**Background**

A tea research institute and the growers it works with need a self-propelled tea-picking robot that straddles one row and picks single shoots. Hand pickers for fine tea are scarce, and hedge trimmers mix old leaf with the young. One person walks with the machine and steers it. A small fabrication shop for field machines will build five a year.

**Goals**

- Pick 40 shoots a minute while standing. Stalks take up to 11 N to shear.
- Reach a field 900 mm across the row and 500 mm along it from one stop.
- Drive at 0.35 m/s and climb 15 degrees.
- Work an 8-hour day away from the mains, and longer in fair weather.
- Let the walker stop all motion from the front and the rear. A stop must not let anything drop onto the hedge.
- Let the surfaces that collect the shoots come off for washing.

**Constraints**

- Rows stand 1.5 m apart. Hedges are up to 1,000 mm wide, which leaves alleys of 500 mm, and their crowns lie 650 to 750 mm above the ground.
- Alleys are soft: at most 25 kPa mean ground pressure under the heavier side.
- At most 650 kg, for the growers' trailer.
- Rain, dew, mud and leaf dust. No exhaust near the tea, and food-safe surfaces where shoots pass.
- Parts and outside work should cost no more than 30,000 euros a machine.
- Five a year pay for no moulds or dies. The shop's tumbler takes pieces up to 300 mm; longer edges are dressed by hand.

# The design

## What the row dictates

The hedge fills 500 mm on each side of the middle, and the next hedge begins at 1,000 mm. Everything near the ground must fit between. I put the tracks' centres at 760 mm. I design for 550 kg, and because battery and cabinet both sit on the right, I assume 60% of it there: 330 kg, or 3.2 kN.

| Choice | Alternative | Why it loses |
|---|---|---|
| Two rubber tracks | Four tyres, each with a patch of 150 x 150 mm | 3,240 / 2 / 0.0225 m² = 72 kPa, against 25 allowed |
| Drive motor along the track | Motor in line with the gearbox | 760 + 91 + 100 + 140 = 1,091 mm, inside the next hedge |
| Two arms | One arm | About 27 shoots a minute |
| Straight X, Y and Z slides | Jointed arm | Holds 1.5 kg at 0.6 m, 9 N m, at its shoulder all day |
| Suction into a canister on the head | Gripper | Must travel to a basket with every shoot |
| Battery and solar roof | Engine | Exhaust over the tea |

One pick takes about 0.6 s across, 0.55 s down, 0.5 s to cut and suck, and 0.55 s up: 2.2 s. Two arms therefore give about 54 a minute before the vision and emptying take their share.

## Tracks that fit a 500 mm alley

Each band is 150 mm wide and lies on 1,050 mm of ground, so the heavier side presses with 3,240 / (1.05 x 0.15) = 20.6 kPa. The unit reaches from 634 to 961 mm off the middle.

On 15 degrees gravity asks 550 x 9.81 x sin 15° / 2 x 0.105 m = 73 N m of each sprocket. With rolling resistance I estimate 110. The right track carries 60%, so at 590 kg it needs 110 x 1.2 x 590 / 550 = 142. The 750 W motor gives 2.39 x 80 x 0.88 = 168 N m. At 3,000 rpm the sprocket turns at 37.5 rpm and moves 660 mm a turn: 0.41 m/s.

Rollers and idler turn on sealed ball bearings behind shaft seals. The outer cheek is welded to the guard. The inner one is bolted, so that a slack band comes off sideways.

## A gantry over the crown

Welded side frames carry the load down 100 x 40 mm legs. Two cross beams, each of two 50 mm square tubes set 190 mm deep, join the frames with their undersides at 910 mm. Steel tube serves the cost aim: it is cheap, and the shop saws, drills and welds it. The hole rows let each leg move one 50 mm step in or out, but the roof posts are screwed to the leg heads and the X beams to the decks, so roof frame and X beams would have to change too.

## Moving two heads quickly

Both bridges run on the same two rails and share one rack. Long screws would need one for each bridge.

| Axis | Needed at 5 m/s² | Available, rated |
|---|---|---|
| X, about 17.5 kg | 88 N, and 44 N on a 15 degree side slope | 1.27 x 5 x 0.95 / 0.0165 m = 365 N |
| Y, about 4.5 kg | 23 N, and 11 N on the slope | 0.48 x 2π / 0.020 m x 0.9 = 136 N |
| Z, about 1.5 kg | 1.5 x (9.81 + 5) = 22 N | 0.48 x 3 x 0.95 / 0.0191 m = 72 N |

Friction comes on top, and the reserve covers it. To save a second motor, each bridge is driven at its front end only. With the carriage at the rear this twists the bridge by about 46 N m, which its guide blocks, 180 mm apart, take as some 250 N. Dowels between plates and module keep it square.

The Y axis is a 12 mm ball screw of 20 mm lead in a covered profile, which keeps most leaves off it. Dust can still enter by the 8 mm slots on both sides of the cover, where the carriage passes. Brush strips must close them; the model has none yet. I estimate that its free length starts to whirl near 2,500 rpm with the carriage at the motor end. The motor allows 1 m/s, or 3,000 rpm, but a screw should stay under 80% of its whirling speed, so I limit Y to 0.65 m/s, or 1,950 rpm, until it is tested.

The lift is a slim bar on a belt. Every axis motor has a brake, so the lift holds when power drops.

## Cutting and collecting one shoot

Two jaws swing 9 degrees and close an opening of about 20 mm. A stalk of 11 N at 78 mm loads each jaw with 0.86 N m. The servo turns 28.5 degrees for that, so it needs 2 x 0.86 x 9 / 28.5 = 0.54 N m on average. With dry pivots and rubbing blades I estimate a peak of 1.3, against 1.5 rated. A standard servo does this for far less than an industrial drive.

A ducted fan draws the shoot through nozzle and hose into the canister. A sloping sieve turns it down into a clear cup, and sieve and cup come off for washing. A fixed rod trips the cup's sprung lid over the basket, so emptying needs no actuator.

## Making five a year

| Pieces | Material | Process |
|---|---|---|
| Gantry tubes, cheeks, guards | S235 | sawn or laser-cut, drilled, welded, coated |
| Cabinet, door, beam covers | DC01 | laser-cut, bent, coated |
| Rollers, hubs, axles | C45 | turned, zinc plated |
| Sprockets | wear steel 450 HB | laser-cut, drilled |
| Arm plates | aluminium 6061-T6 | laser-cut, then drilled or milled |
| Blocks, saddles, jaws | aluminium 6061-T6 | milled |
| Trays, troughs, baskets | aluminium 5052-H32 | laser-cut, bent |
| X beams | aluminium 6063-T6 | stock section, sawn and drilled |
| Module profiles | aluminium 6063-T6 | open: the drawn section would need a die, so it must be milled from bar or redrawn round a stock one |
| Blades | stainless 420 | laser-cut, bent, hardened, ground |
| Nozzles, canisters, lids | resin | printed, sealed with food-grade paint |

Without moulds, curved air paths are printed and sheet parts keep to straight bends. Several arm pieces serve both mirrored arms by being turned round, which saves set-ups. Most sheets too long for the tumbler have their cut edges broken by hand. Motors, reducers, rails, ball screws, bands, panels and most electronics are bought.

## Leads, power and stopping

The battery holds 48 V x 100 Ah = 4.8 kWh. A day at 550 W takes 4.4. Six 100 W laminates of 2.2 kg each cover the roof and keep its weight low.

Conduits run along the rear beam to a cable chain for each bridge, and a second chain loops to each carriage. Motor leads run in one length. The head's lead has a free loop and is then clipped to the lift bar, so strokes don't reach its plug.

A stop button stands on each cross beam. It cuts the cutters' 12 V at once and brakes the axes; 0.3 s later the contactors open and the spring brakes close. Only the fans, behind their grilles, run on for 2 s: their feed passes the stop contact by.

## Order of assembly and service

Track units come first, then side frames, cross beams and decks. X beams with their rails follow, then the bridges, built on the bench with their heads. Cabinet, covers, roof and baskets come last. Thumb screws release the baskets, and four screws release the cabinet door.

## Check against the brief

- **40 shoots a minute:** to be tested; 54 on paper.
- **11 N stalks:** to be tested; estimated 1.3 of 1.5 N m.
- **Field of 900 x 500 mm:** met. It is about 990 mm wide beside the baskets, the narrowest place, and 600 mm long.
- **0.35 m/s:** met, 0.41.
- **15 degrees:** 142 of 168 N m on the right by estimate; grip to be tested.
- **8 hours:** to be tested; 4.4 of 4.8 kWh on paper, without sun. The margin is thin and will shrink as the battery ages. Below 4.4 / 4.8 = 92% of its capacity a sunless day is missed, so it needs a larger battery or a lower load.
- **Longer in fair weather:** to be tested; the panels give 600 W peak, less on the sloping faces.
- **Stops front and rear:** provided, but for the fans' 2 s, which the institute has yet to be asked to allow; timing to be tested.
- **Nothing drops at a stop:** provided; the fans' 2 s are to be tested. The brakes hold both arms. If the fans stopped too, a shoot still in a hose could fall back onto the hedge, so they have a feed of their own and run on. From mouth to canister a shoot has about 0.25 m to go, so it must rise at 0.25 / 2 = 0.13 m/s. The air must exceed the shoot's falling speed by as much, and that speed is still to be measured.
- **Washing:** met for sieve, cup and basket. Canister, hose and nozzle stay on the head: they need quick fasteners, unless the growers agree to washing in place.
- **Rows and crowns:** met. The tracks stay between 634 and 961 mm, and the blades reach from about 567 to 867 mm above the ground.
- **25 kPa:** met, 20.6 on the right, and 22 if the machine comes out at 590 kg.
- **650 kg:** not shown yet. The design mass is 550, but my estimate for all pieces and leads comes nearer 590, only 9% under the limit. The suppliers' masses must be added up, and the machine is to be weighed.
- **Weather and food safety:** seals, filters and coatings are provided; to be tested. The Y axes still need their brush strips, and the arms' motors a stated protection class.
- **30,000 euros:** not costed; quotes for parts and outside work must be summed before release. Steel tube, single-ended bridge drives and standard cutter servos serve it.

There are two more weak spots, and both stay open. A basket takes only about 1.1 litres before the blades touch the heap, so it needs frequent emptying; it must become deeper, with a lower tie beam so that it still comes out, or the growers must say how often they would empty it. The open blades also pass its rim by about 2 mm at their normal raised height, and by 7 mm at the top stop, so they can cut a hand that reaches for the basket while the arms move. Before release, each basket needs an interlocked guard that unlocks only once both arms and their cutters stand still; every emptying will then interrupt picking. This need is missed so far. It has to be worked out how a door closes the side frame's opening, through which the basket comes out, how it locks, and what proves the standstill to the safety relay. The model doesn't have these guards.

design.py (build123d, millimetres) builds the pieces and their assembly, and ends with product, the parts list, where each made piece names the folder of its shop programs. Its other words: bodies: what moves as one, the first standing still; joins: how the copies of a body hold; joints: a tree, each at 0 in the pose drawn; stops: copies that meet at the end of a range; loops: pins that close a linkage; couples: gears, screws, belts and cables; followers: pushed along until they touch; rolls: how it runs on the floor; springs: their two ends; cables: drawn only; order: each copy with the way it comes from, and how far; show: about six seconds of the product at work; along: threaded on before the wire is fixed; yearly: how many are made in a year; spec: the ratings, loads, sizes and flows of such a product; drives: what moves each axis; tools: tool points with their payload. Part 1 of 6:

FILE: design.py
"""Row-straddling tea-picking robot: a tracked steel gantry under a solar roof, with two Cartesian arms that cut and suck up shoots.

X runs across the row, Y along it, Z up. On an arm, u runs from the middle of its bridge toward the middle of the row.
"""
from contextlib import contextmanager
from itertools import product as combinations
from math import acos, atan2, cos, degrees, hypot, pi, radians, sin, sqrt, tan

from build123d import *


X, Y, Z = Vector(1, 0, 0), Vector(0, 1, 0), Vector(0, 0, 1)
BOTH = (-1, 1)
PITCH = {3: 0.5, 4: 0.7, 5: 0.8, 6: 1.0, 8: 1.25, 10: 1.5, 12: 1.75}  # ISO coarse threads
CLEAR = {3: 3.4, 4: 4.5, 5: 5.5, 6: 6.6, 8: 9, 10: 11, 12: 13.5}  # ISO 273 medium
WASHERS, THICK_WASHER = {4: (4.3, 9, 0.8), 5: (5.3, 10, 1)}, (3.2, 9, 1)  # ISO 7089 and DIN 7349: bore, outside, thickness
CLINCH_NUT = (5.4, 0.9, 7.9, 2)  # M4: shank and body, each across and long
LEAD_IN = 0.5
EDGE_BREAK = 0.3  # sheets and plates too long for the tumbler have their cut edges brushed by hand before the coat


def sind(a): return sin(radians(a))
def cosd(a): return cos(radians(a))
def tand(a): return tan(radians(a))
def pm(*values): return [s * v for v in values for s in BOTH]
def steps(first, pitch, count): return [first + k * pitch for k in range(count)]
def ring(circle, count, start=0): return [(circle / 2 * cosd(a), circle / 2 * sind(a)) for a in steps(start, 360 / count, count)]


def grid(xs, ys, zs):
    """Every point of a pattern; each argument is one value or several."""
    return [Vector(*p) for p in combinations(*(v if isinstance(v, (list, tuple)) else [v] for v in (xs, ys, zs)))]


def level(points, z): return [Vector(x, y, z) for x, y in points]


# ---- Cross beams
BEAM_LENGTH, BEAM_TOP, BEAM_BOTTOM, BEAM_FACE = 2140, 1100, 910, 628
TUBE, TUBE_WALL, TUBE_CORNER, PLATE = 50, 4, 6, 8
TUBE_LENGTH = BEAM_LENGTH - 2 * PLATE
BEAM_Y, BEAM_INSIDE = BEAM_FACE - TUBE / 2, BEAM_FACE - TUBE
UPPER_Z, LOWER_Z = BEAM_TOP - TUBE / 2, BEAM_BOTTOM + TUBE / 2
ROW_PITCH, ROW_HEAD_HOLE = 50, 20
UPPER_ROW, LOWER_ROW = steps(490, ROW_PITCH, 11), steps(640, ROW_PITCH, 8)
LEG_BOLTS = (690, 940)
COVER_T, COVER_GAP, COVER_LIP = 2, 4, 44
COVER_X, COVER_LENGTH = (BEAM_LENGTH + COVER_GAP) / 4, (BEAM_LENGTH - COVER_GAP) / 2
COVER_FACE_SCREWS, COVER_TOP_SCREWS, COVER_TOP_Y = (-485, 0, 485), pm(500), BEAM_Y + 8
BUTTON_X, BUTTON_Z, BUTTON_TRAVEL = 480, 1010, 4
PLACARD, PLACARD_X, PLACARD_Z = (466, 172, 3), 778, 1008
SHELF_X, SHELF_WIDTH, SHELF_DEPTH, SHELF_T, SHELF_Z = 735, 390, 255, 4, 908
SHELF_SCREWS, SHELF_SCREW_Z = (700, 870), 884
SHELF_TAB, SHELF_TABS_X = (30, 16), pm(110)  # they keep the laptop on slopes
LAPTOP = (350, 235, 14)
CONDUIT_MOUNTS, HANGER_X, BIG_MOUNT, SMALL_MOUNT, MOUNT_BASE, TIE_W, TIE_T = (150, 520), 450, (46, 24), (14, 10), 3, 4.8, 1.2  # cable tie mounts: window across and high
HANGERS_X, CABLE_SAG = (HANGER_X, 0, -HANGER_X), 12  # the leads under the rear beam stay above the raised blades
CONDUIT, CONDUIT_LANE = (28.5, 23), 29  # outside and bore; the room that each takes

# ---- Side frames
LEG_X, LEG_SECTION, SIDE_SECTION = 760, (100, 40), (80, 40)
LEG_Y, LEG_PLATE_Y = BEAM_INSIDE + LEG_SECTION[1] / 2, BEAM_INSIDE - PLATE
HEAD_IN, HEAD_OUT, KNEE_Z = 660, 1005, 835
SIDE_TOP, TIE_TOP, SIDE_WALL, SIDE_CORNER = 1050, 740, 6, 9
LEG_TIES_Z, LEG_TIE_ROOM, POST_TIES_Z = (330, 470, 620, 750), (5.5, 10.5), (1150, 1280)  # room for leads inside and outside the leg
FOOT, FOOT_SCREWS = (140, 104), (pm(56), pm(38))
DECK_T, DECK_IN, DECK_OUT, CABINET_DECK_OUT, DECK_HALF = 20, 740, 900, 880, 450
DECK_TOP, DECK_SCREWS = SIDE_TOP + DECK_T, pm(60, 180, 340)
CHARGER, CHARGER_X, CHARGER_Y, CHARGER_EAR = (80, 110, 100), {-1: 858, 1: 828}, 265, 63

# ---- Track units
LINK_PITCH, SPROCKET_TEETH, TRACK_LINKS, TRACK_WIDTH = 60, 11, 46, 150
CORD_R = LINK_PITCH * SPROCKET_TEETH / (2 * pi)
WHEEL_Y = LINK_PITCH * (TRACK_LINKS - SPROCKET_TEETH) / 4
WHEEL_R, BAND_R, AXLE_Z, SPROCKET_T, IDLER_T = 95, 108, 120, 20, 12
HORN_X, HORN_H, HORN_TAPER, TRACK_WINDOW, WAIST_HALF = (13, 28), 16, 4, (24, 30), 29.5  # rollers and idler let the band stray 1.5, the sprocket leaves it 2
ROLLER_D, ROLLER_HALF, ROLLER_YS = 88, 60, pm(105, 315)
ROLLER_Z = AXLE_Z - WHEEL_R + ROLLER_D / 2
CHEEK_IN, CHEEK_T, CHEEK_BOTTOM, CHEEK_TOP, CHEEK_HALF = 85, 6, 42, 260, 655
CHEEK_OUT, GUARD_TOP, GUARD_EDGES = CHEEK_IN + CHEEK_T, CHEEK_TOP + PLATE, (-124, 105)
CHEEK_WINDOWS, CHEEK_LUG, CHEEK_LUGS_Y, CHEEK_LUG_SCREWS = (-260, 0, 260), (32, 70), (-610, 0, 610), pm(20)
CHEEK_LUG_X, IDLER_SPIGOT, IDLER_BOLTS = CHEEK_OUT + CHEEK_LUG[0] / 2, 58, ring(73, 4, 45)
TAKE_UP, TENSION_BLOCK, TENSION_T, TENSION_LUG_Y = 20, 36, 15, 62
FINAL_BOLTS, FINAL_PILOT, FINAL_FLANGE, FINAL_LENGTH, FINAL_NOSE = ring(135, 6, 30), 110, 150, 100, 35
FINAL_AXIS, FINAL_REACH = 55, 100  # the motor lies along the cheek
COWL_T, COWL_DEPTH, COWL_Y, COWL_TOP, COWL_NOSE, COWL_FOOT, COWL_SCREWS = 3, 110, (275, 616), 250, 40, 28, ((130, 640), (110, 220))
TRACK_LEADS, TRACK_LEADS_Y, TRACK_LEADS_X = (10, 6), (588, 601), 112  # power and encoder, where they pass the cowl's lid
GROMMET, GROMMET_Y, GROMMET_LIP, GROMMET_Z = (30, 29), 593.5, 2.5, COWL_TOP + COWL_T  # its notch in the lid, deep and wide
HUB_BOLTS, HUB_SPIGOT, HUB_D = ring(62, 6), 40, 80
SPROCKET_HALF, STUB_D, STUB_BEARING, STUB_BOLTS = SPROCKET_T / 2, 20, (11, 25.5, 33.3), pm(45)  # UCFL204: heights of flange, housing and ring
HUB_LENGTH, STUB_SET_SCREW = CHEEK_OUT - FINAL_NOSE - SPROCKET_HALF, 29
BEARING_6004, BEARING_608 = (20, 27, 42, 12), (8, 12.5, 22, 7)  # bore, inner ring, outside, width
SEAT_6004, SEAT_608, BEARING_FLANGE = 41.985, 21.985, (25, 1.5)  # M7 seats; the flange of an F608
WHEEL_SEAL = (26, 42, 7)  # DIN 3760; a millimetre of grease lies between it and the bearing
BEARING_FOOT = ROLLER_HALF - WHEEL_SEAL[2] - 1 - BEARING_6004[3]
AXLE_HALF = CHEEK_IN - 0.5  # it ends short of the cheeks, so that its screws clamp the sleeves and the inner rings
BATTERY, BATTERY_SCREWS, BATTERY_PLUG = (180, 820, 255), (pm(60), pm(428)), (44, 30)  # on the right track, under the cabinet
BATTERY_CONDUIT = (40, 240)  # it rises beside the tie beam
FUSE_BOX, FUSE_BOX_Y, FUSE_BOX_SCREWS = (90, 56, 50), 480, pm(53)
LEG_BOTTOM = GUARD_TOP + PLATE

# ---- Servo motors and planetary reducers: flange, length, pilot, bolt circle, screw, shaft, shaft length
TRACK_MOTOR, BRIDGE_MOTOR = (80, 140, 70, 90, 6, 19, 35), (60, 140, 50, 70, 5, 14, 30)
CARRIAGE_MOTOR = LIFT_MOTOR = (40, 106, 30, 46, 4, 8, 25)
BRIDGE_REDUCER, LIFT_REDUCER = (60, 85, 50, 70, 5, 14, 36), (42, 40, 30, 46, 4, 10, 30)
TRACK_RATIO, BRIDGE_RATIO, LIFT_RATIO = 80, 5, 3

# ---- X axis
XBEAM_HALF, XBEAM_Y, XBEAM_W, XBEAM_H, SLOT_OFFSET = 890, 410, 80, 40, 20  # 40 x 80 extrusion, slot 8
XBEAM_TOP, RAIL_Y, RACK_Y = DECK_TOP + XBEAM_H, XBEAM_Y - SLOT_OFFSET, XBEAM_Y + SLOT_OFFSET
SLOT_LIP, XBEAM_FOOT_X = 3, 850
RAIL15, BLOCK15 = (15, 15, 4, 5.3, 60), (34, 61.4, 28, 4.3, 26, 4, 5)  # rail: width, height, screw, counterbore, pitch; block: width, length, height, gap, holes, screw, depth
RAIL12, BLOCK12 = (12, 8, 3, 4.5, 25), (27, 45.4, 13, 3, 20, 3, 3.5)
XRAIL_LENGTH, XRAIL_SCREWS = 1770, steps(-840, 120, 15)
MODULE, PINION_TEETH, RACK_TEETH, RACK_H, RACK_SCREWS = 1.5, 22, 375, 15, steps(-840, 240, 8)
PINION_R, PINION_BACKLASH, KEYWAY, RACK_PITCH_Y = MODULE * PINION_TEETH / 2, 0.08, (5.07, 9.3), 10.5  # the keyway is 5 D10, DIN 6885's sliding fit
PINION_Y, PINION_U, PINION_FACE, PINION_LENGTH = RACK_Y + RACK_PITCH_Y + PINION_R, 65, 14, 30
BRIDGE_T, BRIDGE_HALF, BRIDGE_BLOCK_U, BRIDGE_EDGE, BRIDGE_BACK = 12, 125, 90, 370, 446
BRIDGE_Z = XBEAM_TOP + BLOCK15[2] + BRIDGE_T
BUFFER, STOP_BOLT, END_STOP_H = 10, 56, 82
HOME_X, SENSOR_PITCH, SENSOR_GAP = XBEAM_HALF - BUFFER - BRIDGE_HALF, 1, 1  # each gap is set by the sensor's thread, M8 x 1
X_SENSOR_Z = XBEAM_TOP + 6 + SENSOR_GAP
BRACKET_T, BRACKET_TOE, BRACKET_FEET, BRACKET_SCREWS = 15, 115, (38, 53), pm(28)
X_SENSOR_U, CAMERA_U, BOX_U, STRIP_W, STRIP_T, STRIP_SCREW_Y = 42, 76, -48, 30, 3, 432
CAMERA, CAMERA_TILT, CAMERA_DROP = (110, 28, 26), 45, 84
JUNCTION, JUNCTION_Y = (46, 60, 34), 546  # for sensors and head alone: motor and camera leads pass it by
JUNCTION_SOCKET, JUNCTION_SOCKETS = (15, 12), (pm(11.5), pm(15))  # M12, with its plug's nut; four on the lid and two on the inner wall
X_CHAIN, X_CHAIN_INSIDE, X_CHAIN_R, X_CHAIN_RUN = (26, 44), (18, 35), 38, 640  # it lies on its side behind the rear X beam; both straights together
X_CHAIN_Y, X_CHAIN_FIXED, X_CHAIN_END, X_CHAIN_SCREWS, X_CHAIN_TONGUE = 486, 200, (16, 40), pm(8), 4  # the moving run; the fixed end; a bracket's body, from its screws
TROUGH_T, TROUGH_X, TROUGH_Y, TROUGH_WALL, TROUGH_NOTCH = 2, (1, 912), 466, 30, (150, 540)
TROUGH_FLANGE, TROUGH_SCREWS, TROUGH_SCREW_Z = (170, 655), (240, 430, 615), 1078
FIXED_RUN_Y, TROUGH_FLOOR = X_CHAIN_Y + 2 * X_CHAIN_R, BEAM_TOP + TROUGH_T
BRIDGE_X = {1: -750, -1: 635}  # where each bridge stands: left, right

# ---- Y axis: a closed ball-screw module on its side
MOD_HALF, MOD_U, MOD_W, MOD_BASE, MOD_WALL = 400, 29, 45, 7, 4
MOD_Z, MOD_FLOOR = BRIDGE_Z + MOD_W, MOD_BASE - MOD_U
MOD_PORTS, MOD_COVER_W, MOD_COVER_T, MOD_COVER_SCREWS = (pm(24.5), pm(40.5)), 58, 1.5, pm(18)
YRAIL_W, YRAIL_LENGTH, YRAIL_SCREWS, YRAIL_EDGE = 18, 740, steps(-360, 120, 7), (3, 2)  # the rail is pushed against this edge
MOD_GROOVES, MOD_GROOVE = pm(10), (4, 1.5)
MOD_DOWELS, BRIDGE_DOWELS = (MOD_BASE / 2 - MOD_U, pm(9)), pm(16)  # between profile and end blocks, and between these and the bridge's plates
DOWEL_PRESS = 0.03  # so much smaller is the hole that keeps a dowel
DOWEL_PROUD, DIAMOND_PLAY, DIAMOND_FLANK, DIAMOND_LAND = 8, 0.03, 30, {3: 0.6, 6: 1.2}  # one pin of each pair is a diamond pin, which takes up 0.08 either way in their distance
SCREW_W, SCREW_D, SCREW_LEAD, NUT_D, NUT_BOLTS = -16, 12, 20, 24, pm(16)
END_BLOCK, MOTOR_BLOCK, CHAMBER, MOD_STOP, MOD_SENSOR = 20, 68, 50, (14, 22), (14, 4)
SCREW_THREAD, SCREW_TIP_D = 8, 6  # M8 x 1 for the bearing nut, which passes over the thinner tip
THREAD_UNDER_RING = 1  # so far the thread runs on inside the bearing, so that the nut seats on the ring
SCREW_THREAD_Y = CHAMBER - MOD_HALF - MOTOR_BLOCK - BEARING_FLANGE[1] + THREAD_UNDER_RING
FAR_BEARING, END_CAP = 4, (12, 7)  # how deep in the end block each begins; the length of the cap
SADDLE_HALF, SADDLE_W, SADDLE_TOP, SADDLE_POSTS, SADDLE_OFFSET = 44, 36.5, 25, (pm(37), pm(33)), 45
SADDLE_SEAT, SADDLE_LUG = MOD_FLOOR + BLOCK15[2], (-21, 0)
Y_TRAVEL = MOD_HALF - STOP_BOLT - SADDLE_HALF
TRAY_EDGES, TRAY_H, TRAY_T, TRAY_SCREW = (-72, 22), 12, 1.5, MOD_HALF + END_BLOCK / 2
TRAY_LANES, TRAY_BUNDLE, TRAY_SLOT = steps(-57, 7, 4), (29, 13), (3, 6)  # the leads lie beside the chain, two in each lane, tied through slots
TRAY_BUNDLE_U, TRAY_TIES_Y = sum(TRAY_LANES) / len(TRAY_LANES), sorted(pm(55, 165, 285, 405))
CHAIN_END, CHAIN_END_Y, CHAIN_END_SCREWS, CHAIN_END_GRIP = (36, 30, 26), -165, pm(10), 8
Y_CHAIN_LENGTH = 44 * 20  # links and their pitch; the carriage's rear stop takes 772
CARRIAGE_Y = {1: 240, -1: 260}  # where each lift bar stands

# ---- Z axis; y is measured from the lift bar
CARRIAGE_U, CARRIAGE_T, CARRIAGE_BOTTOM, POST_TOP = 33, 10, 1038, 1410
CARRIAGE_FACE = CARRIAGE_U + CARRIAGE_T
LIFT_BLOCKS_Z, LIFT_DRIVE, LIFT_SENSOR_Z = (1085, 1133), (-38, 1125), 1048
BELT_TAKE_UP, STOP_PIN_HOLE = 3, 6 - DOWEL_PRESS  # the reducer slides so far in its slots, which takes up two pitches of belt
BAR_U, BAR_T, BAR_W, BAR_BOTTOM, BAR_TOP = CARRIAGE_FACE + BLOCK12[2], 15, 20, 1030, 1505
ZRAIL_LENGTH, ZRAIL_Z, ZRAIL_SCREWS = 440, 1270, steps(-187.5, 75, 6)  # its lower end is clear of the home sensor over the last 3 mm of the lift
BELT_T, BELT_W, BELT_U, PULLEY_TEETH, PULLEY_R, IDLER_R = 2.4, 9, BAR_U + BAR_T / 2, 40, 18.3, 11  # HTD 3M
BELT_PITCH, BELT_TOOTH, BELT_GRIP = 3, (2, 1.2), 6  # so many teeth of each end lie in grooves of the bar
CLAMP_CHANNEL = (BELT_W + 0.2, BELT_T - BELT_TOOTH[1] - 0.1)  # it nips the belt's back by a tenth
IDLER_Y, IDLER_RISE = -(BAR_W / 2 + BELT_T + IDLER_R), PULLEY_R + BELT_T + IDLER_R
LIFT_UP, LIFT_DOWN, CLAMP, CLAMP_SCREWS, STOP_PIN, STOP_PIN_Y, STOP_PINS_Z = 5, 295, (14, 7.5, 31), (21, 27), (6, 32), -17.5, (1076, 1174)
CLAMPS_Z = (STOP_PINS_Z[0] - STOP_PIN[0] / 2 - LIFT_UP, STOP_PINS_Z[1] + STOP_PIN[0] / 2 + LIFT_DOWN)  # their noses
GROOVES_Z, CLAMP_SCREWS_Z = ([z + s * k for s, z in zip(BOTH, CLAMPS_Z) for k in row] for row in (steps(BELT_PITCH / 2, BELT_PITCH, BELT_GRIP), CLAMP_SCREWS))
HEAD_LEAD, LEAD_CLIP, LEAD_CLIP_Y, LEAD_CLIPS_Z = 5, (10, 1), -9, (1200, 1345, 1478)  # P-clips hold the head's lead on the bar: their width and wall
CHAIN_BRACKET_T, CHAIN_BRACKET_SCREWS, SHORT_SENSOR, LONG_SENSOR = 2, (pm(9), 1392), 18, 76

# ---- Picking head; h is the height above the blades
EDGE_Z, HEAD_U, HEAD_T, HEAD_SCREWS_H = 865, BAR_U + BAR_T, 4, (188, 230)
HEAD_FACE, FLOAT, PIVOT_D, LINK_T = HEAD_U + HEAD_T, 0.1, 4, 3
JAW_Y, JAW_H, JAW_W, JAW_T, JAW_PIN, JAW_SWING = 24, 78, 10, 8, 30, 9
JAW_PIVOT_D, JAW_BUSH_D, JAW_SEAT, BLADE_SETTING = 5, 6, HEAD_U - WASHERS[4][2], 1
JAW_U, JAW_HOLES, BLADE_DROP, BLADE_SCREWS = JAW_SEAT - FLOAT - JAW_W / 2, steps(-9, -14, 3), 50, (0, 14)
BLADE_T, BLADE_R, BLADE_LIP, BLADE_SPAN, BLADE_BEVEL, LOWER_LEG = 1, 2, 16, (24, 52), 25, 25.6  # shut, the edges cross by 3.5 to 5.5; a tough stalk takes 2 of that
BLADE_RAKE, BLADE_SET = 2, 1.5  # degrees: the cut runs along the edges, and the lower lip springs 0.4 against the upper
TONGUE, TONGUE_RAMP, TONGUE_TIP, TONGUE_NOTCH = 3, 20, 0.2, 1.5  # it leads the upper edge onto the lower lip
UPPER_LEG = LOWER_LEG - BLADE_T / cosd(JAW_SWING)
LINK_U, JAW_LINK, SLIDER_PIN_Y, SLIDER_T, SLIDER_NECK = JAW_U - JAW_W / 2 - FLOAT - LINK_T / 2, 21, 10, 6, 28
SLIDER_U = LINK_U - LINK_T / 2 - FLOAT - SLIDER_T / 2
GUIDE_U, GUIDE_T, GUIDE_PINS_H, GUIDE_SCREWS_H = SLIDER_U + SLIDER_T / 2 + FLOAT, 6, (60, 68), (75, 84)
LEVER_PIVOT, LEVER, ROD, HORN, SERVO_AT = (66, 92), 40, 28, 25, (60.5, 125)
LEVER_Y = -(GUIDE_T / 2 + FLOAT + LINK_T / 2)
SERVO, SERVO_SEAT_Y, SERVO_EARS, MOUNT_T, MOUNT_SCREWS_H = (20, 40), -18.5, (pm(5), (-14, 34)), 6, (103.5, 166.5)  # standard servo, holes 48 x 10
MOUTH, MOUTH_D, NOZZLE_TOP, NOZZLE_TILT, NOZZLE_SCREWS = (104, 20), 32, (118, 88), 14, (pm(9), 84)
NOZZLE_ROWS = ((20, 86, 122, 18), (40, 82, 128, 20), (62, 75.5, 135, 22.5), (102, 72, 145, 25))  # h, u from, u to, half width
HOSE_D, HOSE_BEND, HOSE_SOCKET, HOSE_STRAIGHT, HOSE_TOP = 38, 150, 12, 6, 205
CAN_U, CAN_Y = NOZZLE_TOP[0] + HOSE_STRAIGHT * sind(NOZZLE_TILT) + HOSE_BEND * (1 - cosd(NOZZLE_TILT)), -56
CAN_R, CAN_WIDE_R, CAN_BOTTOM, CAN_FLARE, CAN_TOP, CAN_SCREWS_H = 27, 32, 176, 250, 316, (197, 217)
CAN_BRACKET_T, CUP_D, CUP_WALL, CUP_BOTTOM, CUP_TOP, SLEEVE_HALF, TIES_H, NECK_TIE_H = 14, 50, 2, 130, 190, 6, (266, 296), 185
SCREEN_H, SCREEN_T, FAN_D, FAN_LENGTH, CAP_SCREW_H = 263.5, 0.5, 56, 42, 311
CAN_BORE_R, SIEVE_SEAT, SIEVE_H, SIEVE_SLOPE, SIEVE_T = CAN_R - 3, 1.5, 232, 50, 1
SIEVE_HALF, SIEVE_RIM, SIEVE_SLOT, SIEVE_PITCH, SIEVE_SLOTS, SIEVE_LEG = (23.8, 36.5), (2.5, 5), 2, 3.2, 13, (8, 37)  # the leg's width, and where it bends
HEAD_BOARD, HEAD_BOARD_H, HEAD_BOARD_HOLES, HEAD_BOARD_SEAT, BOARD_T = (24, 60), 286, pm(26), 37, 1.6
HEAD_PLUGS = ((1, 17.4), (-5.4, -16.7), (6.2, -16.7))  # loom, fan, servo: sealed, and each with another number of pins
SEAT_H, GASKET_T, LID_T, LID_OPEN, LID_PAD = 128, 1, 3, 55, 30
COIL_R, WIRE, COIL_TURNS, SPRING_LEGS, SPRING_PRELOAD = 3.5, 1, 6, (16, 16), 52  # 54 N mm shut, against 20 of lid and full cup
LID_LUGS, COLLAR_LUGS, HINGE_R = (4.5, 7.7), (8, 12), 4  # from and to, on each side of the spring
HINGE_U, HINGE_H = LID_PAD + COIL_R + WIRE / 2, SEAT_H - GASKET_T - LID_T - COIL_R - WIRE / 2
BASKET, BASKET_Z, BASKET_T, BASKET_SCREWS = (160, 300, 85), 775, 2, pm(90)  # over the hedge's shoulder, its rim under the raised blades
BASKET_Y = SADDLE_OFFSET - Y_TRAVEL + CAN_Y  # its middle is under the cup when the carriage is at the front
STRIKER, STRIKER_D, STRIKER_LENGTH, STRIKER_BRACKET = (587, 952), 6, 75, (40, 3)  # it trips the lid over the basket's middle

# ---- Roof
PANEL, PANEL_GAP, ROOF_Z, ROOF_SLOPE = (1048, 570, 2.5), 4, 1785, 50
CELLS, CELL_PITCH, CELL_GAP, CELL_RELIEF = (9, 4), (106, 134), 3, 0.3  # the cells stand proud under the laminate's skin
PANEL_BOX, PANEL_BOX_X = (18, 120, 11), 25
PANEL_X, RIDGE_Y = (PANEL[0] + PANEL_GAP) / 2, PANEL[1] / 2
ROOF_TUBE, ROOF_WALL, MIDDLE_ARCH, ARCH_X, RAFTER = 20, 1.5, 40, 1010, 555
PURLIN_X, EAVE_S = (ARCH_X + (MIDDLE_ARCH - ROOF_TUBE) / 2) / 2, RAFTER - ROOF_TUBE / 2
PANEL_SCREWS_X, PANEL_SCREWS_S, PILOT_39 = (11, ARCH_X), (40, PANEL[1] - 40), 3.1
PANEL_HOLE, PANEL_WASHER, RIDGE_S = 7, (4.3, 12, 1), 30  # the laminate grows 3 mm in the sun
POST_X, POST_Y, POST_BOTTOM, POST_SCREWS_Z = ARCH_X - ROOF_TUBE, LEG_PLATE_Y - ROOF_TUBE / 2, 945, (975, 1035)
POST_WALL, POST_TIP, HEAD_HOLE, SPACER_D = 2, 14, 11, 8
POST_BOLT_S = (POST_Y - RIDGE_Y + ROOF_TUBE / 2 * sind(ROOF_SLOPE)) / cosd(ROOF_SLOPE)
POST_BOLT_Z = ROOF_Z - POST_BOLT_S * sind(ROOF_SLOPE) - ROOF_TUBE / 2 * cosd(ROOF_SLOPE)

# ---- Cabinet
CABINET, CABINET_T, CABINET_Z, CASE_DROP = (600, 450, 176), 1.5, 1250, 35
HANGER, HANGER_AT, HANGER_SCREWS, HANGER_FEET = (50, 272, 10), (pm(200), -124), ((0, -165), (-13, -5), (13, -5)), pm(13)
STAY_Z, STAY = 1005, CABINET_DECK_OUT - LEG_X - SIDE_SECTION[1] / 2  # a spacer props each hanger's foot on the side beam
CABINET_X, HANGER_FOOT_Y = CABINET_DECK_OUT + HANGER[2], SIDE_TOP + DECK_T / 2 - CABINET_Z
DOOR_LIP, DOOR_GAP, DOOR_SCREWS, SEAL_T, SEAL_W, SEAL_GAP = 22, 0.8, (pm(160), 166), 6, 10, 4  # the foam is squeezed by a third
DOOR_FACE = CABINET[2] + SEAL_GAP + CABINET_T
BACKPLATE, BACKPLATE_SCREWS, BACKPLATE_TAB = (580, 350, 6), (pm(280), pm(165)), (170, -235)
GLANDS, GLAND_D = [(140, 60), (140, 115), (85, 60), (85, 115)], 32  # height, depth: two arms, two tracks
BATTERY_GLAND, CABINET_FLOOR = (BATTERY_CONDUIT[1], 60), -CABINET[1] / 2 - CASE_DROP  # in the floor
STOP_GLANDS, SMALL_GLAND_D = {-1: (-235, 45), 1: (30, 35)}, 12  # in the front and the rear wall
RESET_AT, AERIAL_AT, BUTTON_HOLE = (-192, 42), (48, 100), 22.4  # in the front wall and on the top; IEC 60947 22 mm button
SWITCH_AT, SWITCH_FLANGE, SWITCH_D, SWITCH_DEEP, SWITCH_SCREWS, SWITCH_TURN = (-200, 112), 68, 56, 35, pm(27), 90
COOLER, COOLER_AT, COOLER_SCREWS = 80, (-105, 85), pm(35.75)
OUTLET, OUTLET_AT, OUTLET_SCREWS, VENT, VENTS = 120, (-200, 88), pm(52.5), (96, 8), steps(-39, 13, 7)  # in the floor
FILTER_RIM, FILTER_T, FILTER_FOOT = 3, 10, 3
HOOD, HOOD_DROP, HOOD_FOOT, HOOD_SCREWS = (130, 100, 36), 15, 15, (pm(45), pm(61))  # high, wide and deep; it is open below
SCREEN, SCREEN_CUT_OUT, SCREEN_STUDS = (200, 130), (170, 112), (pm(93), pm(50))
DRIVE, TRACK_DRIVE, DRIVE_Y, DRIVE_EAR = (40, 130, 100), (56, 130, 110), 85, 72
DRIVES_X, TRACK_DRIVES_X, DRIVE_SOCKETS = steps(-240, 52, 6), steps(84, 68, 2), (-50, -30, 50, 30, 10, -10)  # supply, motor, encoder, bus, safe torque off, logic supply
DIN_UNITS = {
    "Vision computer": (130, 120, 90), "Motion controller": (60, 100, 75), "Converter 24 V": (40, 120, 100), "Converter 12 V": (40, 120, 100),
    "Radio receiver": (24, 90, 70), "Safety relay": (90, 100, 100), "Fuse block": (72, 80, 60),
    "Brake chopper": (90, 80, 85), "Bus fuse block": (72, 80, 60), "Precharge unit": (36, 80, 70), "Contactor": (51, 80, 90), "Main breaker": (36, 85, 70), "Rail clamp": (8, 46, 36)}
TERMINAL_PITCH = {**dict.fromkeys(DIN_UNITS, 12), "Fuse block": 6, "Bus fuse block": 8, "Main breaker": 9}
DIN_RAILS = {  # EN 60715, 35 x 7.5: its middle, its length, and what stands between its end clamps
    "DIN rail": ((-46, -95), 476, ("Vision computer", "Motion controller", "Converter 24 V", "Converter 12 V", "Radio receiver", "Safety relay", "Fuse block")),
    "Short DIN rail": ((0, -208), 354, ("Brake chopper", "Bus fuse block", "Precharge unit", "Contactor", "Contactor", "Main breaker"))}
BRAKE_BOARD, BRAKE_BOARD_AT, BRAKE_BOARD_HOLES, STANDOFF = (76, 96), (232, -90), (pm(33), pm(43)), 8
BRAKE_INLETS, BRAKE_OUTLETS = (pm(12), -36), (steps(-27, 18, 4), 30)


# ---- The cutter's linkage, worked out from its lengths
def linkage(swing):
    """For jaws swung in by so many degrees: the slider's height, the ends of the rod, and the horn's angle."""
    reach = JAW_Y - JAW_PIN * sind(swing) - SLIDER_PIN_Y
    slider = JAW_H - JAW_PIN * cosd(swing) + sqrt(JAW_LINK ** 2 - reach ** 2)
    tilt = degrees(atan2(slider + SLIDER_NECK - LEVER_PIVOT[1], LEVER_PIVOT[0] - SLIDER_U))
    tip = (LEVER_PIVOT[0] - LEVER * cosd(tilt), LEVER_PIVOT[1] + LEVER * sind(tilt))
    span = hypot(SERVO_AT[0] - tip[0], SERVO_AT[1] - tip[1])
    horn = degrees(atan2(tip[1] - SERVO_AT[1], SERVO_AT[0] - tip[0]) + acos((HORN ** 2 + span ** 2 - ROD ** 2) / (2 * HORN * span)))
    return slider, tip, (SERVO_AT[0] - HORN * cosd(horn), SERVO_AT[1] + HORN * sind(horn)), horn


SLIDER_H, LEVER_TIP, HORN_TIP, HORN_ANGLE = linkage(0)
SLIDER_TRAVEL, HORN_SWING = linkage(JAW_SWING)[0] - SLIDER_H, linkage(JAW_SWING)[3] - HORN_ANGLE

# ---- Features, used inside BuildPart
FROM_BASE = (Align.CENTER, Align.CENTER, Align.MIN)
CUT = Mode.SUBTRACT


def boss(d, length, points, way=Z, mode=Mode.ADD):
    """Cylinders that start at the points and run along way."""
    with Locations(*[Plane(Vector(p), z_dir=way) for p in points]):
        Cylinder(d / 2, length, align=FROM_BASE, mode=mode)


def holes(d, depth, points, way=-Z):
    boss(d, depth, points, way, CUT)


def lead_in(d, points, way=-Z):
    """The chamfer at the mouth of a bore."""
    with Locations(*[Plane(Vector(p), z_dir=way) for p in points]):
        Cone(d / 2 + LEAD_IN, d / 2, LEAD_IN, align=FROM_BASE, mode=CUT)


def block(xs, ys, zs, mode=Mode.ADD):
    """A box between two values on each axis."""
    with Locations(Vector(*(sum(v) / 2 for v in (xs, ys, zs)))):
        Box(*(abs(v[1] - v[0]) for v in (xs, ys, zs)), mode=mode)


def outline(points, corner=0, mode=Mode.ADD):
    """A closed polygon in the running sketch, its corners rounded; a point's third value is a radius of its own."""
    area = sum(a[0] * b[1] - a[1] * b[0] for a, b in zip(points, [*points[1:], points[0]]))
    shape = Face(Wire.make_polygon([p[:2] for p in (points if area > 0 else points[::-1])]))
    radii = [(*p, corner)[2] for p in points]
    for radius in sorted(set(radii) - {0}):
        shape = shape.fillet_2d(radius, [shape.vertices().sort_by_distance(p[:2])[0] for p, r in zip(points, radii) if r == radius])
    add(shape, mode=mode)


def turned(points, mode=Mode.ADD):
    """A profile of (radius, z) revolved about Z."""
    with BuildSketch(Plane.XZ) as profile:
        outline(points)
    revolve(profile.sketch, Axis.Z, mode=mode)


def fold(edge, width, angle, t, r):
    """A bend in sheet. The edge's x lies along the bend, its y points off the sheet and its z through it; gives the plane on which the sheet goes on."""
    hinge = Axis(edge.from_local_coords((0, 0, t + r if angle > 0 else -r)), edge.x_dir * (1 if angle > 0 else -1))
    with BuildSketch(Plane(edge.from_local_coords((0, 0, t / 2)), x_dir=edge.x_dir, z_dir=edge.y_dir)) as section:
        Rectangle(width, t)
    revolve(section.sketch, hinge, abs(angle))
    turn = lambda v: v.rotate(Axis((0, 0, 0), hinge.direction), abs(angle))
    return Plane(hinge.position + turn(edge.origin - hinge.position), x_dir=edge.x_dir, z_dir=turn(edge.z_dir))


def leaf(plane, width, length, t):
    """A flat stretch of sheet after a bend; gives the plane at its far edge."""
    with BuildSketch(plane) as flat:
        Rectangle(width, length, align=(Align.CENTER, Align.MIN))
    extrude(flat.sketch, t, dir=plane.z_dir)
    return Plane(plane.from_local_coords((0, length, 0)), x_dir=plane.x_dir, z_dir=plane.z_dir)


def rim(at, way):
    """The edge plane of a sheet that lies on XY, at a point of its rim."""
    return Plane(Vector(at), x_dir=way.cross(Z), z_dir=Z)


def tray(length, width, heights, t):
    """A floor with four walls folded up (toward +x, +y, -x, -y), their corners nearly closed; gives the planes at the walls' tops."""
    block(pm(length / 2 - 2 * t), pm(width / 2 - 2 * t), (0, t))
    tops = []
    for way, high in zip((X, Y, -X, -Y), heights):
        out, along = (length, width) if way.X else (width, length)
        wall = fold(rim(way * (out / 2 - 2 * t), way), along - 4 * t, 90, t, t)
        tops.append(leaf(wall, along - 2 * t - 0.6, high - 2 * t, t))
    return tops


def break_edges(sheet):
    """Chamfers the outline and the windows of a flat or bent sheet, on both its sides."""
    faces = sheet.faces().sort_by(SortBy.AREA)
    sides, chips, rims = list(faces[-2:]), [], {face: set(face.edges()) for face in faces}
    for face in sides:  # the list grows from bend to bend
        for edge in face.edges().filter_by(lambda e: not e.is_closed):
            beyond = next(f for f, edges in rims.items() if edge in edges and f != face)
            up, out = (f.normal_at(edge @ 0) for f in (face, beyond))
            if up.dot(out) < 0.5:
                section = Face.make_rect(EDGE_BREAK * sqrt(2), 2 * EDGE_BREAK, Plane(edge @ 0, x_dir=up + out, z_dir=edge % 0))
                chips.append(sweep(section, edge, mode=Mode.PRIVATE))
            elif beyond not in sides:
                sides.append(beyond)
    add(chips, mode=CUT)


def box_tube(width, height, wall, corner, length):
    """A hollow section along Z, about the origin."""
    with BuildSketch() as section:
        RectangleRounded(width, height, corner) if corner else Rectangle(width, height)
        RectangleRounded(width - 2 * wall, height - 2 * wall, corner - wall, mode=CUT) if corner else Rectangle(width - 2 * wall, height - 2 * wall, mode=CUT)
    extrude(section.sketch, length / 2, both=True)


def mitre(at, away):
    """Saws off what lies beyond a plane."""
    split(bisect_by=Plane(Vector(at), z_dir=away), keep=Keep.BOTTOM)


# ======== Cross beams: tubes lie along their own Z, with +y toward the cover and +x up
def beam_tube(row):
    box_tube(TUBE, TUBE, TUBE_WALL, TUBE_CORNER, TUBE_LENGTH)
    holes(CLEAR[12], TUBE, grid(0, TUBE / 2, pm(*row)), -Y)
    holes(ROW_HEAD_HOLE, TUBE_WALL, grid(0, TUBE / 2, pm(*row)), -Y)  # the bolts' heads pass the outer wall


def cover_screws(offsets):
    return [s * COVER_X + k for s in BOTH for k in offsets]


def make_upper_tube():
    with BuildPart() as tube:
        beam_tube(UPPER_ROW)
        holes(4, TUBE_WALL, grid(TUBE / 2, COVER_TOP_Y - BEAM_Y, cover_screws(COVER_TOP_SCREWS)), -X)
        holes(4, TUBE_WALL, grid(TROUGH_SCREW_Z - UPPER_Z, -TUBE / 2, pm(*TROUGH_SCREWS)), Y)  # for the chain troughs
    return tube.part


def make_lower_tube():
    with BuildPart() as tube:
        beam_tube(LOWER_ROW)
        holes(4, TUBE_WALL, grid(0, TUBE / 2, cover_screws(COVER_FACE_SCREWS)), -Y)
        holes(4, TUBE_WALL, grid(0, -TUBE / 2, pm(*CONDUIT_MOUNTS)), Y)  # for cable tie mounts
        holes(4, TUBE_WALL, grid(-TUBE / 2, 0, HANGERS_X), X)
    return tube.part


def make_beam_end():
    with BuildPart() as plate:
        with BuildSketch():
            RectangleRounded(TUBE, BEAM_TOP - BEAM_BOTTOM, 4)
        extrude(amount=PLATE / 2, both=True)
    return plate.part


def cover_sheet():
    """The outer face lies on XY, and y is the height above the beam's underside."""
    high = BEAM_TOP - BEAM_BOTTOM - COVER_T
    block(pm(COVER_LENGTH / 2), (0, high), (0, COVER_T))
    leaf(fold(rim((0, high, 0), Y), COVER_LENGTH, 90, COVER_T, COVER_T), COVER_LENGTH, COVER_LIP - 2 * COVER_T, COVER_T)
    holes(CLEAR[4], COVER_T, grid(COVER_FACE_SCREWS, TUBE / 2, 0), Z)
    holes(CLEAR[4], COVER_T, grid(COVER_TOP_SCREWS, BEAM_TOP - BEAM_BOTTOM, BEAM_FACE + COVER_T - COVER_TOP_Y), Y)


def make_beam_cover(broken=True):
    with BuildPart() as cover:
        cover_sheet()
        if broken:
            break_edges(cover)
    return cover.part


def make_button_cover(broken=True):
    with BuildPart() as cover:
        cover_sheet()
        holes(BUTTON_HOLE, COVER_T, [(COVER_X - BUTTON_X, BUTTON_Z - BEAM_BOTTOM, 0)], Z)
        if broken:
            break_edges(cover)
    return cover.part


def make_placard():
    with BuildPart() as placard:
        with BuildSketch():
            RectangleRounded(*PLACARD[:2], 2)
        extrude(amount=PLACARD[2])
    return placard.part


def make_shelf(broken=True):
    """Lies upside down: its top on XY, the flange that meets the gusset at y = 0."""
    t, half = SHELF_T, SHELF_WIDTH / 2 - 2 * SHELF_T
    with BuildPart() as shelf:
        block(pm(half), (2 * t, SHELF_DEPTH), (0, t))
        leaf(fold(rim((0, 2 * t, 0), -Y), 2 * half, 90, t, t), 2 * half, 36, t)
        wide, high = SHELF_TAB
        for at, way in [((x, SHELF_DEPTH, 0), Y) for x in SHELF_TABS_X] + [((s * half, SHELF_DEPTH - wide / 2, 0), X * s) for s in BOTH]:
            leaf(fold(rim(at, way), wide, -90, t, t), wide, high, t)
        run = SHELF_DEPTH - wide - 4 * t
        for s in BOTH:
            cheek = fold(rim((s * half, 2 * t + run / 2, 0), X * s), run, 90, t, t)
            with BuildSketch(cheek):
                outline([(-s * run / 2, 0), (s * run / 2, 0), (s * run / 2, 36), (-s * run / 2, 16)])
            extrude(amount=t)
        holes(CLEAR[6], t, grid([x - SHELF_X for x in SHELF_SCREWS], 0, SHELF_Z - SHELF_SCREW_Z), Y)
        if broken:
            break_edges(shelf)
    return shelf.part


# ======== Side frames: plates stand in XZ about the leg's axis, +x outward, at their height above the beam's underside
def make_leg():
    with BuildPart() as leg:
        box_tube(*LEG_SECTION, TUBE_WALL, TUBE_CORNER, BEAM_BOTTOM - LEG_BOTTOM)
        holes(6, TUBE_WALL, [(0, LEG_SECTION[1] / 2, (LEG_BOTTOM - BEAM_BOTTOM) / 2 + 20)], -Y)  # drain
    return leg.part


def knee(half):
    """The flare from the leg up to the beam's underside."""
    return [(HEAD_IN - LEG_X, 0), (-half, KNEE_Z - BEAM_BOTTOM), (half, KNEE_Z - BEAM_BOTTOM), (HEAD_OUT - LEG_X, -6), (HEAD_OUT - LEG_X, 0)]


def make_leg_head(broken=True):
    with BuildPart() as plate:
        with BuildSketch(Plane.XZ):
            outline([*knee(LEG_SECTION[0] / 2)[:-1], (HEAD_OUT - LEG_X, BEAM_TOP - BEAM_BOTTOM), (HEAD_IN - LEG_X, BEAM_TOP - BEAM_BOTTOM)], 3)
        extrude(amount=PLATE / 2, both=True)
        row = steps(LEG_BOLTS[0] - LEG_X, ROW_PITCH, 6)
        holes(CLEAR[12], PLATE, grid(row, PLATE / 2, UPPER_Z - BEAM_BOTTOM) + grid([x - LEG_X for x in LEG_BOLTS], PLATE / 2, LOWER_Z - BEAM_BOTTOM), -Y)
        holes(6, PLATE, grid(POST_X - LEG_X, PLATE / 2, [z - BEAM_BOTTOM for z in POST_SCREWS_Z]), -Y)
        if broken:
            break_edges(plate)
    return plate.part


def gusset_plate():
    with BuildSketch(Plane.XZ) as sketch:
        outline(knee(LEG_SECTION[0] / 2), 2)
    extrude(sketch.sketch, PLATE / 2, both=True)


def make_gusset(broken=True):
    with BuildPart() as gusset:
        gusset_plate()
        if broken:
            break_edges(gusset)
    return gusset.part


def make_shelf_gusset(broken=True):
    with BuildPart() as gusset:
        gusset_plate()
        holes(6, PLATE, grid([x - LEG_X for x in SHELF_SCREWS], PLATE / 2, SHELF_SCREW_Z - BEAM_BOTTOM), -Y)
        if broken:
            break_edges(gusset)
    return gusset.part


def make_foot():
    with BuildPart() as foot:
        with BuildSketch():
            RectangleRounded(*FOOT, 8)
        extrude(amount=PLATE)
        holes(CLEAR[8], PLATE, grid(*FOOT_SCREWS, PLATE))
    return foot.part


def make_side_beam():
    with BuildPart() as beam:
        box_tube(*SIDE_SECTION, SIDE_WALL, SIDE_CORNER, 2 * LEG_PLATE_Y)
        holes(6, SIDE_WALL, grid(SIDE_SECTION[0] / 2, 0, DECK_SCREWS), -X)
        holes(6, SIDE_WALL, grid(-SIDE_SECTION[0] / 2, 0, [BASKET_Y + y for y in BASKET_SCREWS]), X)
        holes(6, SIDE_WALL, grid(STAY_Z - SIDE_TOP + SIDE_SECTION[0] / 2, SIDE_SECTION[1] / 2, HANGER_AT[0]), -Y)
    return beam.part


def make_tie_beam():
    with BuildPart() as beam:
        box_tube(*SIDE_SECTION, SIDE_WALL, SIDE_CORNER, 2 * BEAM_INSIDE)
        holes(6, SIDE_WALL, grid(-SIDE_SECTION[0] / 2, 0, pm(BEAM_INSIDE - 40)), X)  # drains
        holes(4, SIDE_WALL, [(0, SIDE_SECTION[1] / 2, BATTERY_CONDUIT[1])], -Y)  # for the battery's conduit
    return beam.part


def deck_plate(out, charger):
    """x is measured outward from the side beam."""
    with BuildSketch() as sketch:
        outline([(DECK_IN - LEG_X, -DECK_HALF), (out - LEG_X, -DECK_HALF), (out - LEG_X, DECK_HALF), (DECK_IN - LEG_X, DECK_HALF)], 4)
    extrude(sketch.sketch, DECK_T)
    holes(CLEAR[6], DECK_T, grid(0, DECK_SCREWS, DECK_T) + grid(XBEAM_FOOT_X - LEG_X, pm(RAIL_Y, RACK_Y), DECK_T))
    holes(5, 14, grid(charger - LEG_X, pm(CHARGER_Y - CHARGER_EAR, CHARGER_Y + CHARGER_EAR), 0), Z)


def make_deck(broken=True):
    with BuildPart() as deck:
        deck_plate(DECK_OUT, CHARGER_X[-1])
        if broken:
            break_edges(deck)
    return deck.part


def make_cabinet_deck(broken=True):
    with BuildPart() as deck:
        deck_plate(CABINET_DECK_OUT, CHARGER_X[1])
        holes(6, 18, grid(CABINET_DECK_OUT - LEG_X, [y + k for y in HANGER_AT[0] for k in HANGER_FEET], DECK_T / 2), -X)
        if broken:
            break_edges(deck)
    return deck.part


def make_basket(broken=True):
    """Its +x wall goes on into a flange under the side beam."""
    t, wide, side, top = BASKET_T, BASKET[1] - 2 * BASKET_T - 0.6, BASKET[2], SIDE_TOP - SIDE_SECTION[0] - BASKET_Z
    with BuildPart() as basket:
        flange = tray(*BASKET[:2], (top - 2 * t, side, side, side), t)[0]
        leaf(fold(flange, wide, -90, t, t), wide, SIDE_SECTION[1] - 3 * t, t)
        holes(CLEAR[6], t, grid((BASKET[0] + SIDE_SECTION[1]) / 2, BASKET_SCREWS, top))
        if broken:
            break_edges(basket)
    return basket.part


def make_striker_bracket():
    """Its foot lies on XY, under the middle of the front X beam; its leg hangs flush with the beam's inner face."""
    wide, t = STRIKER_BRACKET
    bend, drop = XBEAM_W / 2 - 2 * t, DECK_TOP - t - STRIKER[1]
    with BuildPart() as bracket:
        block(pm(wide / 2), (-SLOT_OFFSET - 10, bend), (0, t))
        leg = fold(rim((0, bend, 0), Y), wide, -90, t, t)
        with BuildSketch(leg):
            outline([(-wide / 2, 0), (wide / 2, 0), (wide / 2, 20), (10, drop + 6, 5), (-10, drop + 6, 5), (-wide / 2, 20)])
        extrude(amount=t)
        holes(CLEAR[6], t, grid(0, pm(SLOT_OFFSET), 0), Z)
        holes(CLEAR[3], t, [(0, XBEAM_W / 2, -drop)], -Y)
    return bracket.part


def make_striker():
    with BuildPart() as bar:
        boss(STRIKER_D, STRIKER_LENGTH, [(0, 0, 0)])
        chamfer(bar.edges().sort_by(Axis.Z)[-1], LEAD_IN)
        holes(3, 9, [(0, 0, 0)], Z)
    return bar.part


def tie_mount(wide, high):
    """A screwed foot with its cable tie; the cables run along x."""
    with BuildPart() as mount:
        block((-6, 12), pm(min(wide / 2 + TIE_T, 10)), (0, MOUNT_BASE))
        block((7, 12), pm(wide / 2 + TIE_T), (0, MOUNT_BASE + high + TIE_T))
        block((7, 12), pm(wide / 2), (MOUNT_BASE, MOUNT_BASE + high), CUT)
        holes(CLEAR[4], MOUNT_BASE, [(0, 0, 0)], Z)
    return mount.part


def tube_tie(long, wide):
    """A cable tie round a tube and the cables on its sides."""
    with BuildPart() as tie:
        with BuildSketch():
            RectangleRounded(long + 2 * TIE_T, wide + 2 * TIE_T, 1 + TIE_T)
            RectangleRounded(long, wide, 1, mode=CUT)
        extrude(amount=TIE_W)
    return tie.part


def make_big_tie_mount(): return tie_mount(*BIG_MOUNT)
def make_conduit_mount(): return tie_mount(2 * CONDUIT_LANE, CONDUIT_LANE)
def make_battery_conduit_mount(): return tie_mount(CONDUIT_LANE, BATTERY_CONDUIT[0] + CONDUIT_LANE / 2 - SIDE_SECTION[1] / 2 - MOUNT_BASE)
def make_small_tie_mount(): return tie_mount(*SMALL_MOUNT)
def make_leg_tie(): return tube_tie(LEG_SECTION[0] + sum(LEG_TIE_ROOM), LEG_SECTION[1])
def make_post_tie(): return tube_tie(ROOF_TUBE + 6.5, ROOF_TUBE)
def make_tray_tie(): return tube_tie(TRAY_BUNDLE[0], TRAY_BUNDLE[1] + TRAY_T)


def make_lead_clip():
    """Its screw is at the origin; the lead runs along x."""
    (wide, t), r = LEAD_CLIP, HEAD_LEAD / 2
    axis = [(-wide / 2, LEAD_CLIP_Y, r + t)]
    with BuildPart() as clip:
        block(pm(wide / 2), (LEAD_CLIP_Y, wide / 2), (0, 2 * t))
        boss(2 * (r + t), wide, axis, X)
        holes(2 * r, wide, axis, X)
        holes(CLEAR[4], 2 * t, [(0, 0, 0)], Z)
    return clip.part


def make_thumb_screw():
    with BuildPart() as screw:
        turned([(0, -10), (2.4, -10), (3, -9.4), (3, 0), (6, 0), (6, 10), (12, 10), (12, 14.5), (11.5, 15), (0, 15)])
    return screw.part

# ======== Track units
def cheek_plate(windows):
    with BuildSketch(Plane.YZ) as sketch:
        outline([(-CHEEK_HALF + 60, CHEEK_BOTTOM), (CHEEK_HALF - 60, CHEEK_BOTTOM), (CHEEK_HALF, AXLE_Z - 20), (CHEEK_HALF, CHEEK_TOP), (-CHEEK_HALF, CHEEK_TOP), (-CHEEK_HALF, AXLE_Z - 20)], 5)
        with Locations((-WHEEL_Y, AXLE_Z)):
            SlotCenterToCenter(2 * TAKE_UP, CLEAR[10], mode=CUT)
        with Locations(*[(y, 170) for y in windows]):
            SlotOverall(190, 80, mode=CUT)  # mud falls out here
    extrude(sketch.sketch, CHEEK_T / 2, both=True)
    holes(CLEAR[10], CHEEK_T, grid(CHEEK_T / 2, ROLLER_YS, ROLLER_Z), -X)


def make_track_cheek(broken=True):
    """The outer cheek: welded to the guard, it carries the drive and keeps the wheels while the track is changed."""
    with BuildPart() as cheek:
        cheek_plate(CHEEK_WINDOWS[:-1])
        holes(FINAL_PILOT + 0.4, CHEEK_T, [(CHEEK_T / 2, WHEEL_Y, AXLE_Z)], -X)
        holes(6, CHEEK_T, [(CHEEK_T / 2, WHEEL_Y + a, AXLE_Z + b) for a, b in FINAL_BOLTS] + grid(CHEEK_T / 2, *COWL_SCREWS), -X)
        if broken:
            break_edges(cheek)
    return cheek.part


def make_inner_cheek(broken=True):
    """Bolted, so that the slack track comes off sideways."""
    with BuildPart() as cheek:
        cheek_plate(CHEEK_WINDOWS)
        holes(STUB_D + 10, CHEEK_T, [(CHEEK_T / 2, WHEEL_Y, AXLE_Z)], -X)
        holes(10, CHEEK_T, grid(CHEEK_T / 2, WHEEL_Y, [AXLE_Z + z for z in STUB_BOLTS]), -X)
        if broken:
            break_edges(cheek)
    return cheek.part


def make_cheek_lug():
    with BuildPart() as lug:
        with BuildSketch():
            RectangleRounded(*CHEEK_LUG, 1)
        extrude(amount=PLATE)
        holes(CLEAR[8], PLATE, grid(0, CHEEK_LUG_SCREWS, PLATE))
    return lug.part


def make_track_guard(broken=True):
    """x is measured outward from the track's middle."""
    with BuildPart() as guard:
        with BuildSketch():
            with Locations((sum(GUARD_EDGES) / 2, 0)):
                RectangleRounded(GUARD_EDGES[1] - GUARD_EDGES[0], 2 * CHEEK_HALF + 20, 15)
        extrude(amount=PLATE)
        holes(8, PLATE, grid(FOOT_SCREWS[0], pm(*(LEG_Y + y for y in FOOT_SCREWS[1])), PLATE) + grid(*BATTERY_SCREWS, PLATE))
        holes(8, PLATE, grid(-CHEEK_LUG_X, [y + k for y in CHEEK_LUGS_Y for k in CHEEK_LUG_SCREWS], PLATE))
        holes(5, PLATE, grid(FUSE_BOX_SCREWS, pm(FUSE_BOX_Y), PLATE))
        if broken:
            chamfer(guard.edges().filter_by(lambda e: e.is_closed), EDGE_BREAK)  # the battery's holes stay open on the left guard
            break_edges(guard)
    return guard.part


def make_tension_lug():
    with BuildPart() as lug:
        with BuildSketch():
            RectangleRounded(20, 36, 1)
        extrude(amount=6, both=True)
        holes(8, 12, [(0, 0, 6)])
    return lug.part


def make_tension_block():
    with BuildPart() as slide:
        with BuildSketch():
            RectangleRounded(TENSION_BLOCK, TENSION_BLOCK, 3)
        extrude(amount=TENSION_T)
        holes(CLEAR[10], TENSION_T, [(0, 0, TENSION_T)])
    return slide.part


def wheel_bore():
    """Two seats, back to back, each for a bearing 6004 and the seal in front of it."""
    seat, c = SEAT_6004 / 2, LEAD_IN
    half = [(18, BEARING_FOOT), (seat, BEARING_FOOT), (seat, ROLLER_HALF - c), (seat + c, ROLLER_HALF)]
    return half, [(r, -z) for r, z in reversed(half)]


def make_roller():
    r, waist = ROLLER_D / 2, 25
    top, bottom = wheel_bore()
    tread = [(r - 2, ROLLER_HALF), (r, ROLLER_HALF - 2), (r, WAIST_HALF + 2), (r - 2, WAIST_HALF), (waist, WAIST_HALF)]
    with BuildPart() as roller:
        turned([*top, *tread, *[(a, -z) for a, z in reversed(tread)], *bottom])
    return roller.part


def make_idler_hub():
    r, spigot = ROLLER_D / 2, IDLER_SPIGOT / 2
    top, bottom = wheel_bore()
    half = [(spigot - 1, ROLLER_HALF), (spigot, ROLLER_HALF - 1), (spigot, WAIST_HALF), (r - 1, WAIST_HALF), (r, WAIST_HALF - 1)]
    with BuildPart() as hub:
        turned([*top, *half, *[(a, -z) for a, z in reversed(half)], *bottom])
        for s in BOTH:
            holes(6, 18, level(IDLER_BOLTS, s * WAIST_HALF), Z * -s)
    return hub.part


def make_idler_disc():
    """One runs on each side of the track's horns, like a roller's rims."""
    with BuildPart() as disc:
        with BuildSketch():
            Circle(WHEEL_R)
            Circle(IDLER_SPIGOT / 2 + 0.15, mode=CUT)
            with PolarLocations(66, 8, 22.5):
                Circle(15, mode=CUT)
        extrude(amount=IDLER_T)
        holes(CLEAR[6], IDLER_T, level(IDLER_BOLTS, IDLER_T))
    return disc.part


def make_wheel_seal():
    """Its back lies on z = 0, and its lips press on the sleeve."""
    lip, r, wide = WHEEL_SEAL[0] / 2 - 0.1, WHEEL_SEAL[1] / 2, WHEEL_SEAL[2]
    with BuildPart() as seal:
        turned([(r, 0), (r, -wide), (r - 2, -wide), (r - 2, -2), (lip + 2.5, -2), (lip + 2.5, -6), (lip + 1, -6), (lip, -5), (lip + 1, -2), (lip, 0)])
    return seal.part


def make_axle():
    r = BEARING_6004[0] / 2
    half = [(0, AXLE_HALF), (r - 1, AXLE_HALF), (r, AXLE_HALF - 1), (r, BEARING_FOOT), (12.5, BEARING_FOOT)]
    with BuildPart() as axle:
        turned([*half, *[(a, -z) for a, z in reversed(half)]])
        for s in BOTH:
            holes(10, 28, [(0, 0, s * AXLE_HALF)], Z * -s)
    return axle.part


def make_axle_sleeve():
    long, r, c = CHEEK_IN - BEARING_FOOT - BEARING_6004[3], WHEEL_SEAL[0] / 2, LEAD_IN
    with BuildPart() as sleeve:
        turned([(10.05, 0), (r - c, 0), (r, c), (r, long - c), (r - c, long), (10.05, long)])
    return sleeve.part
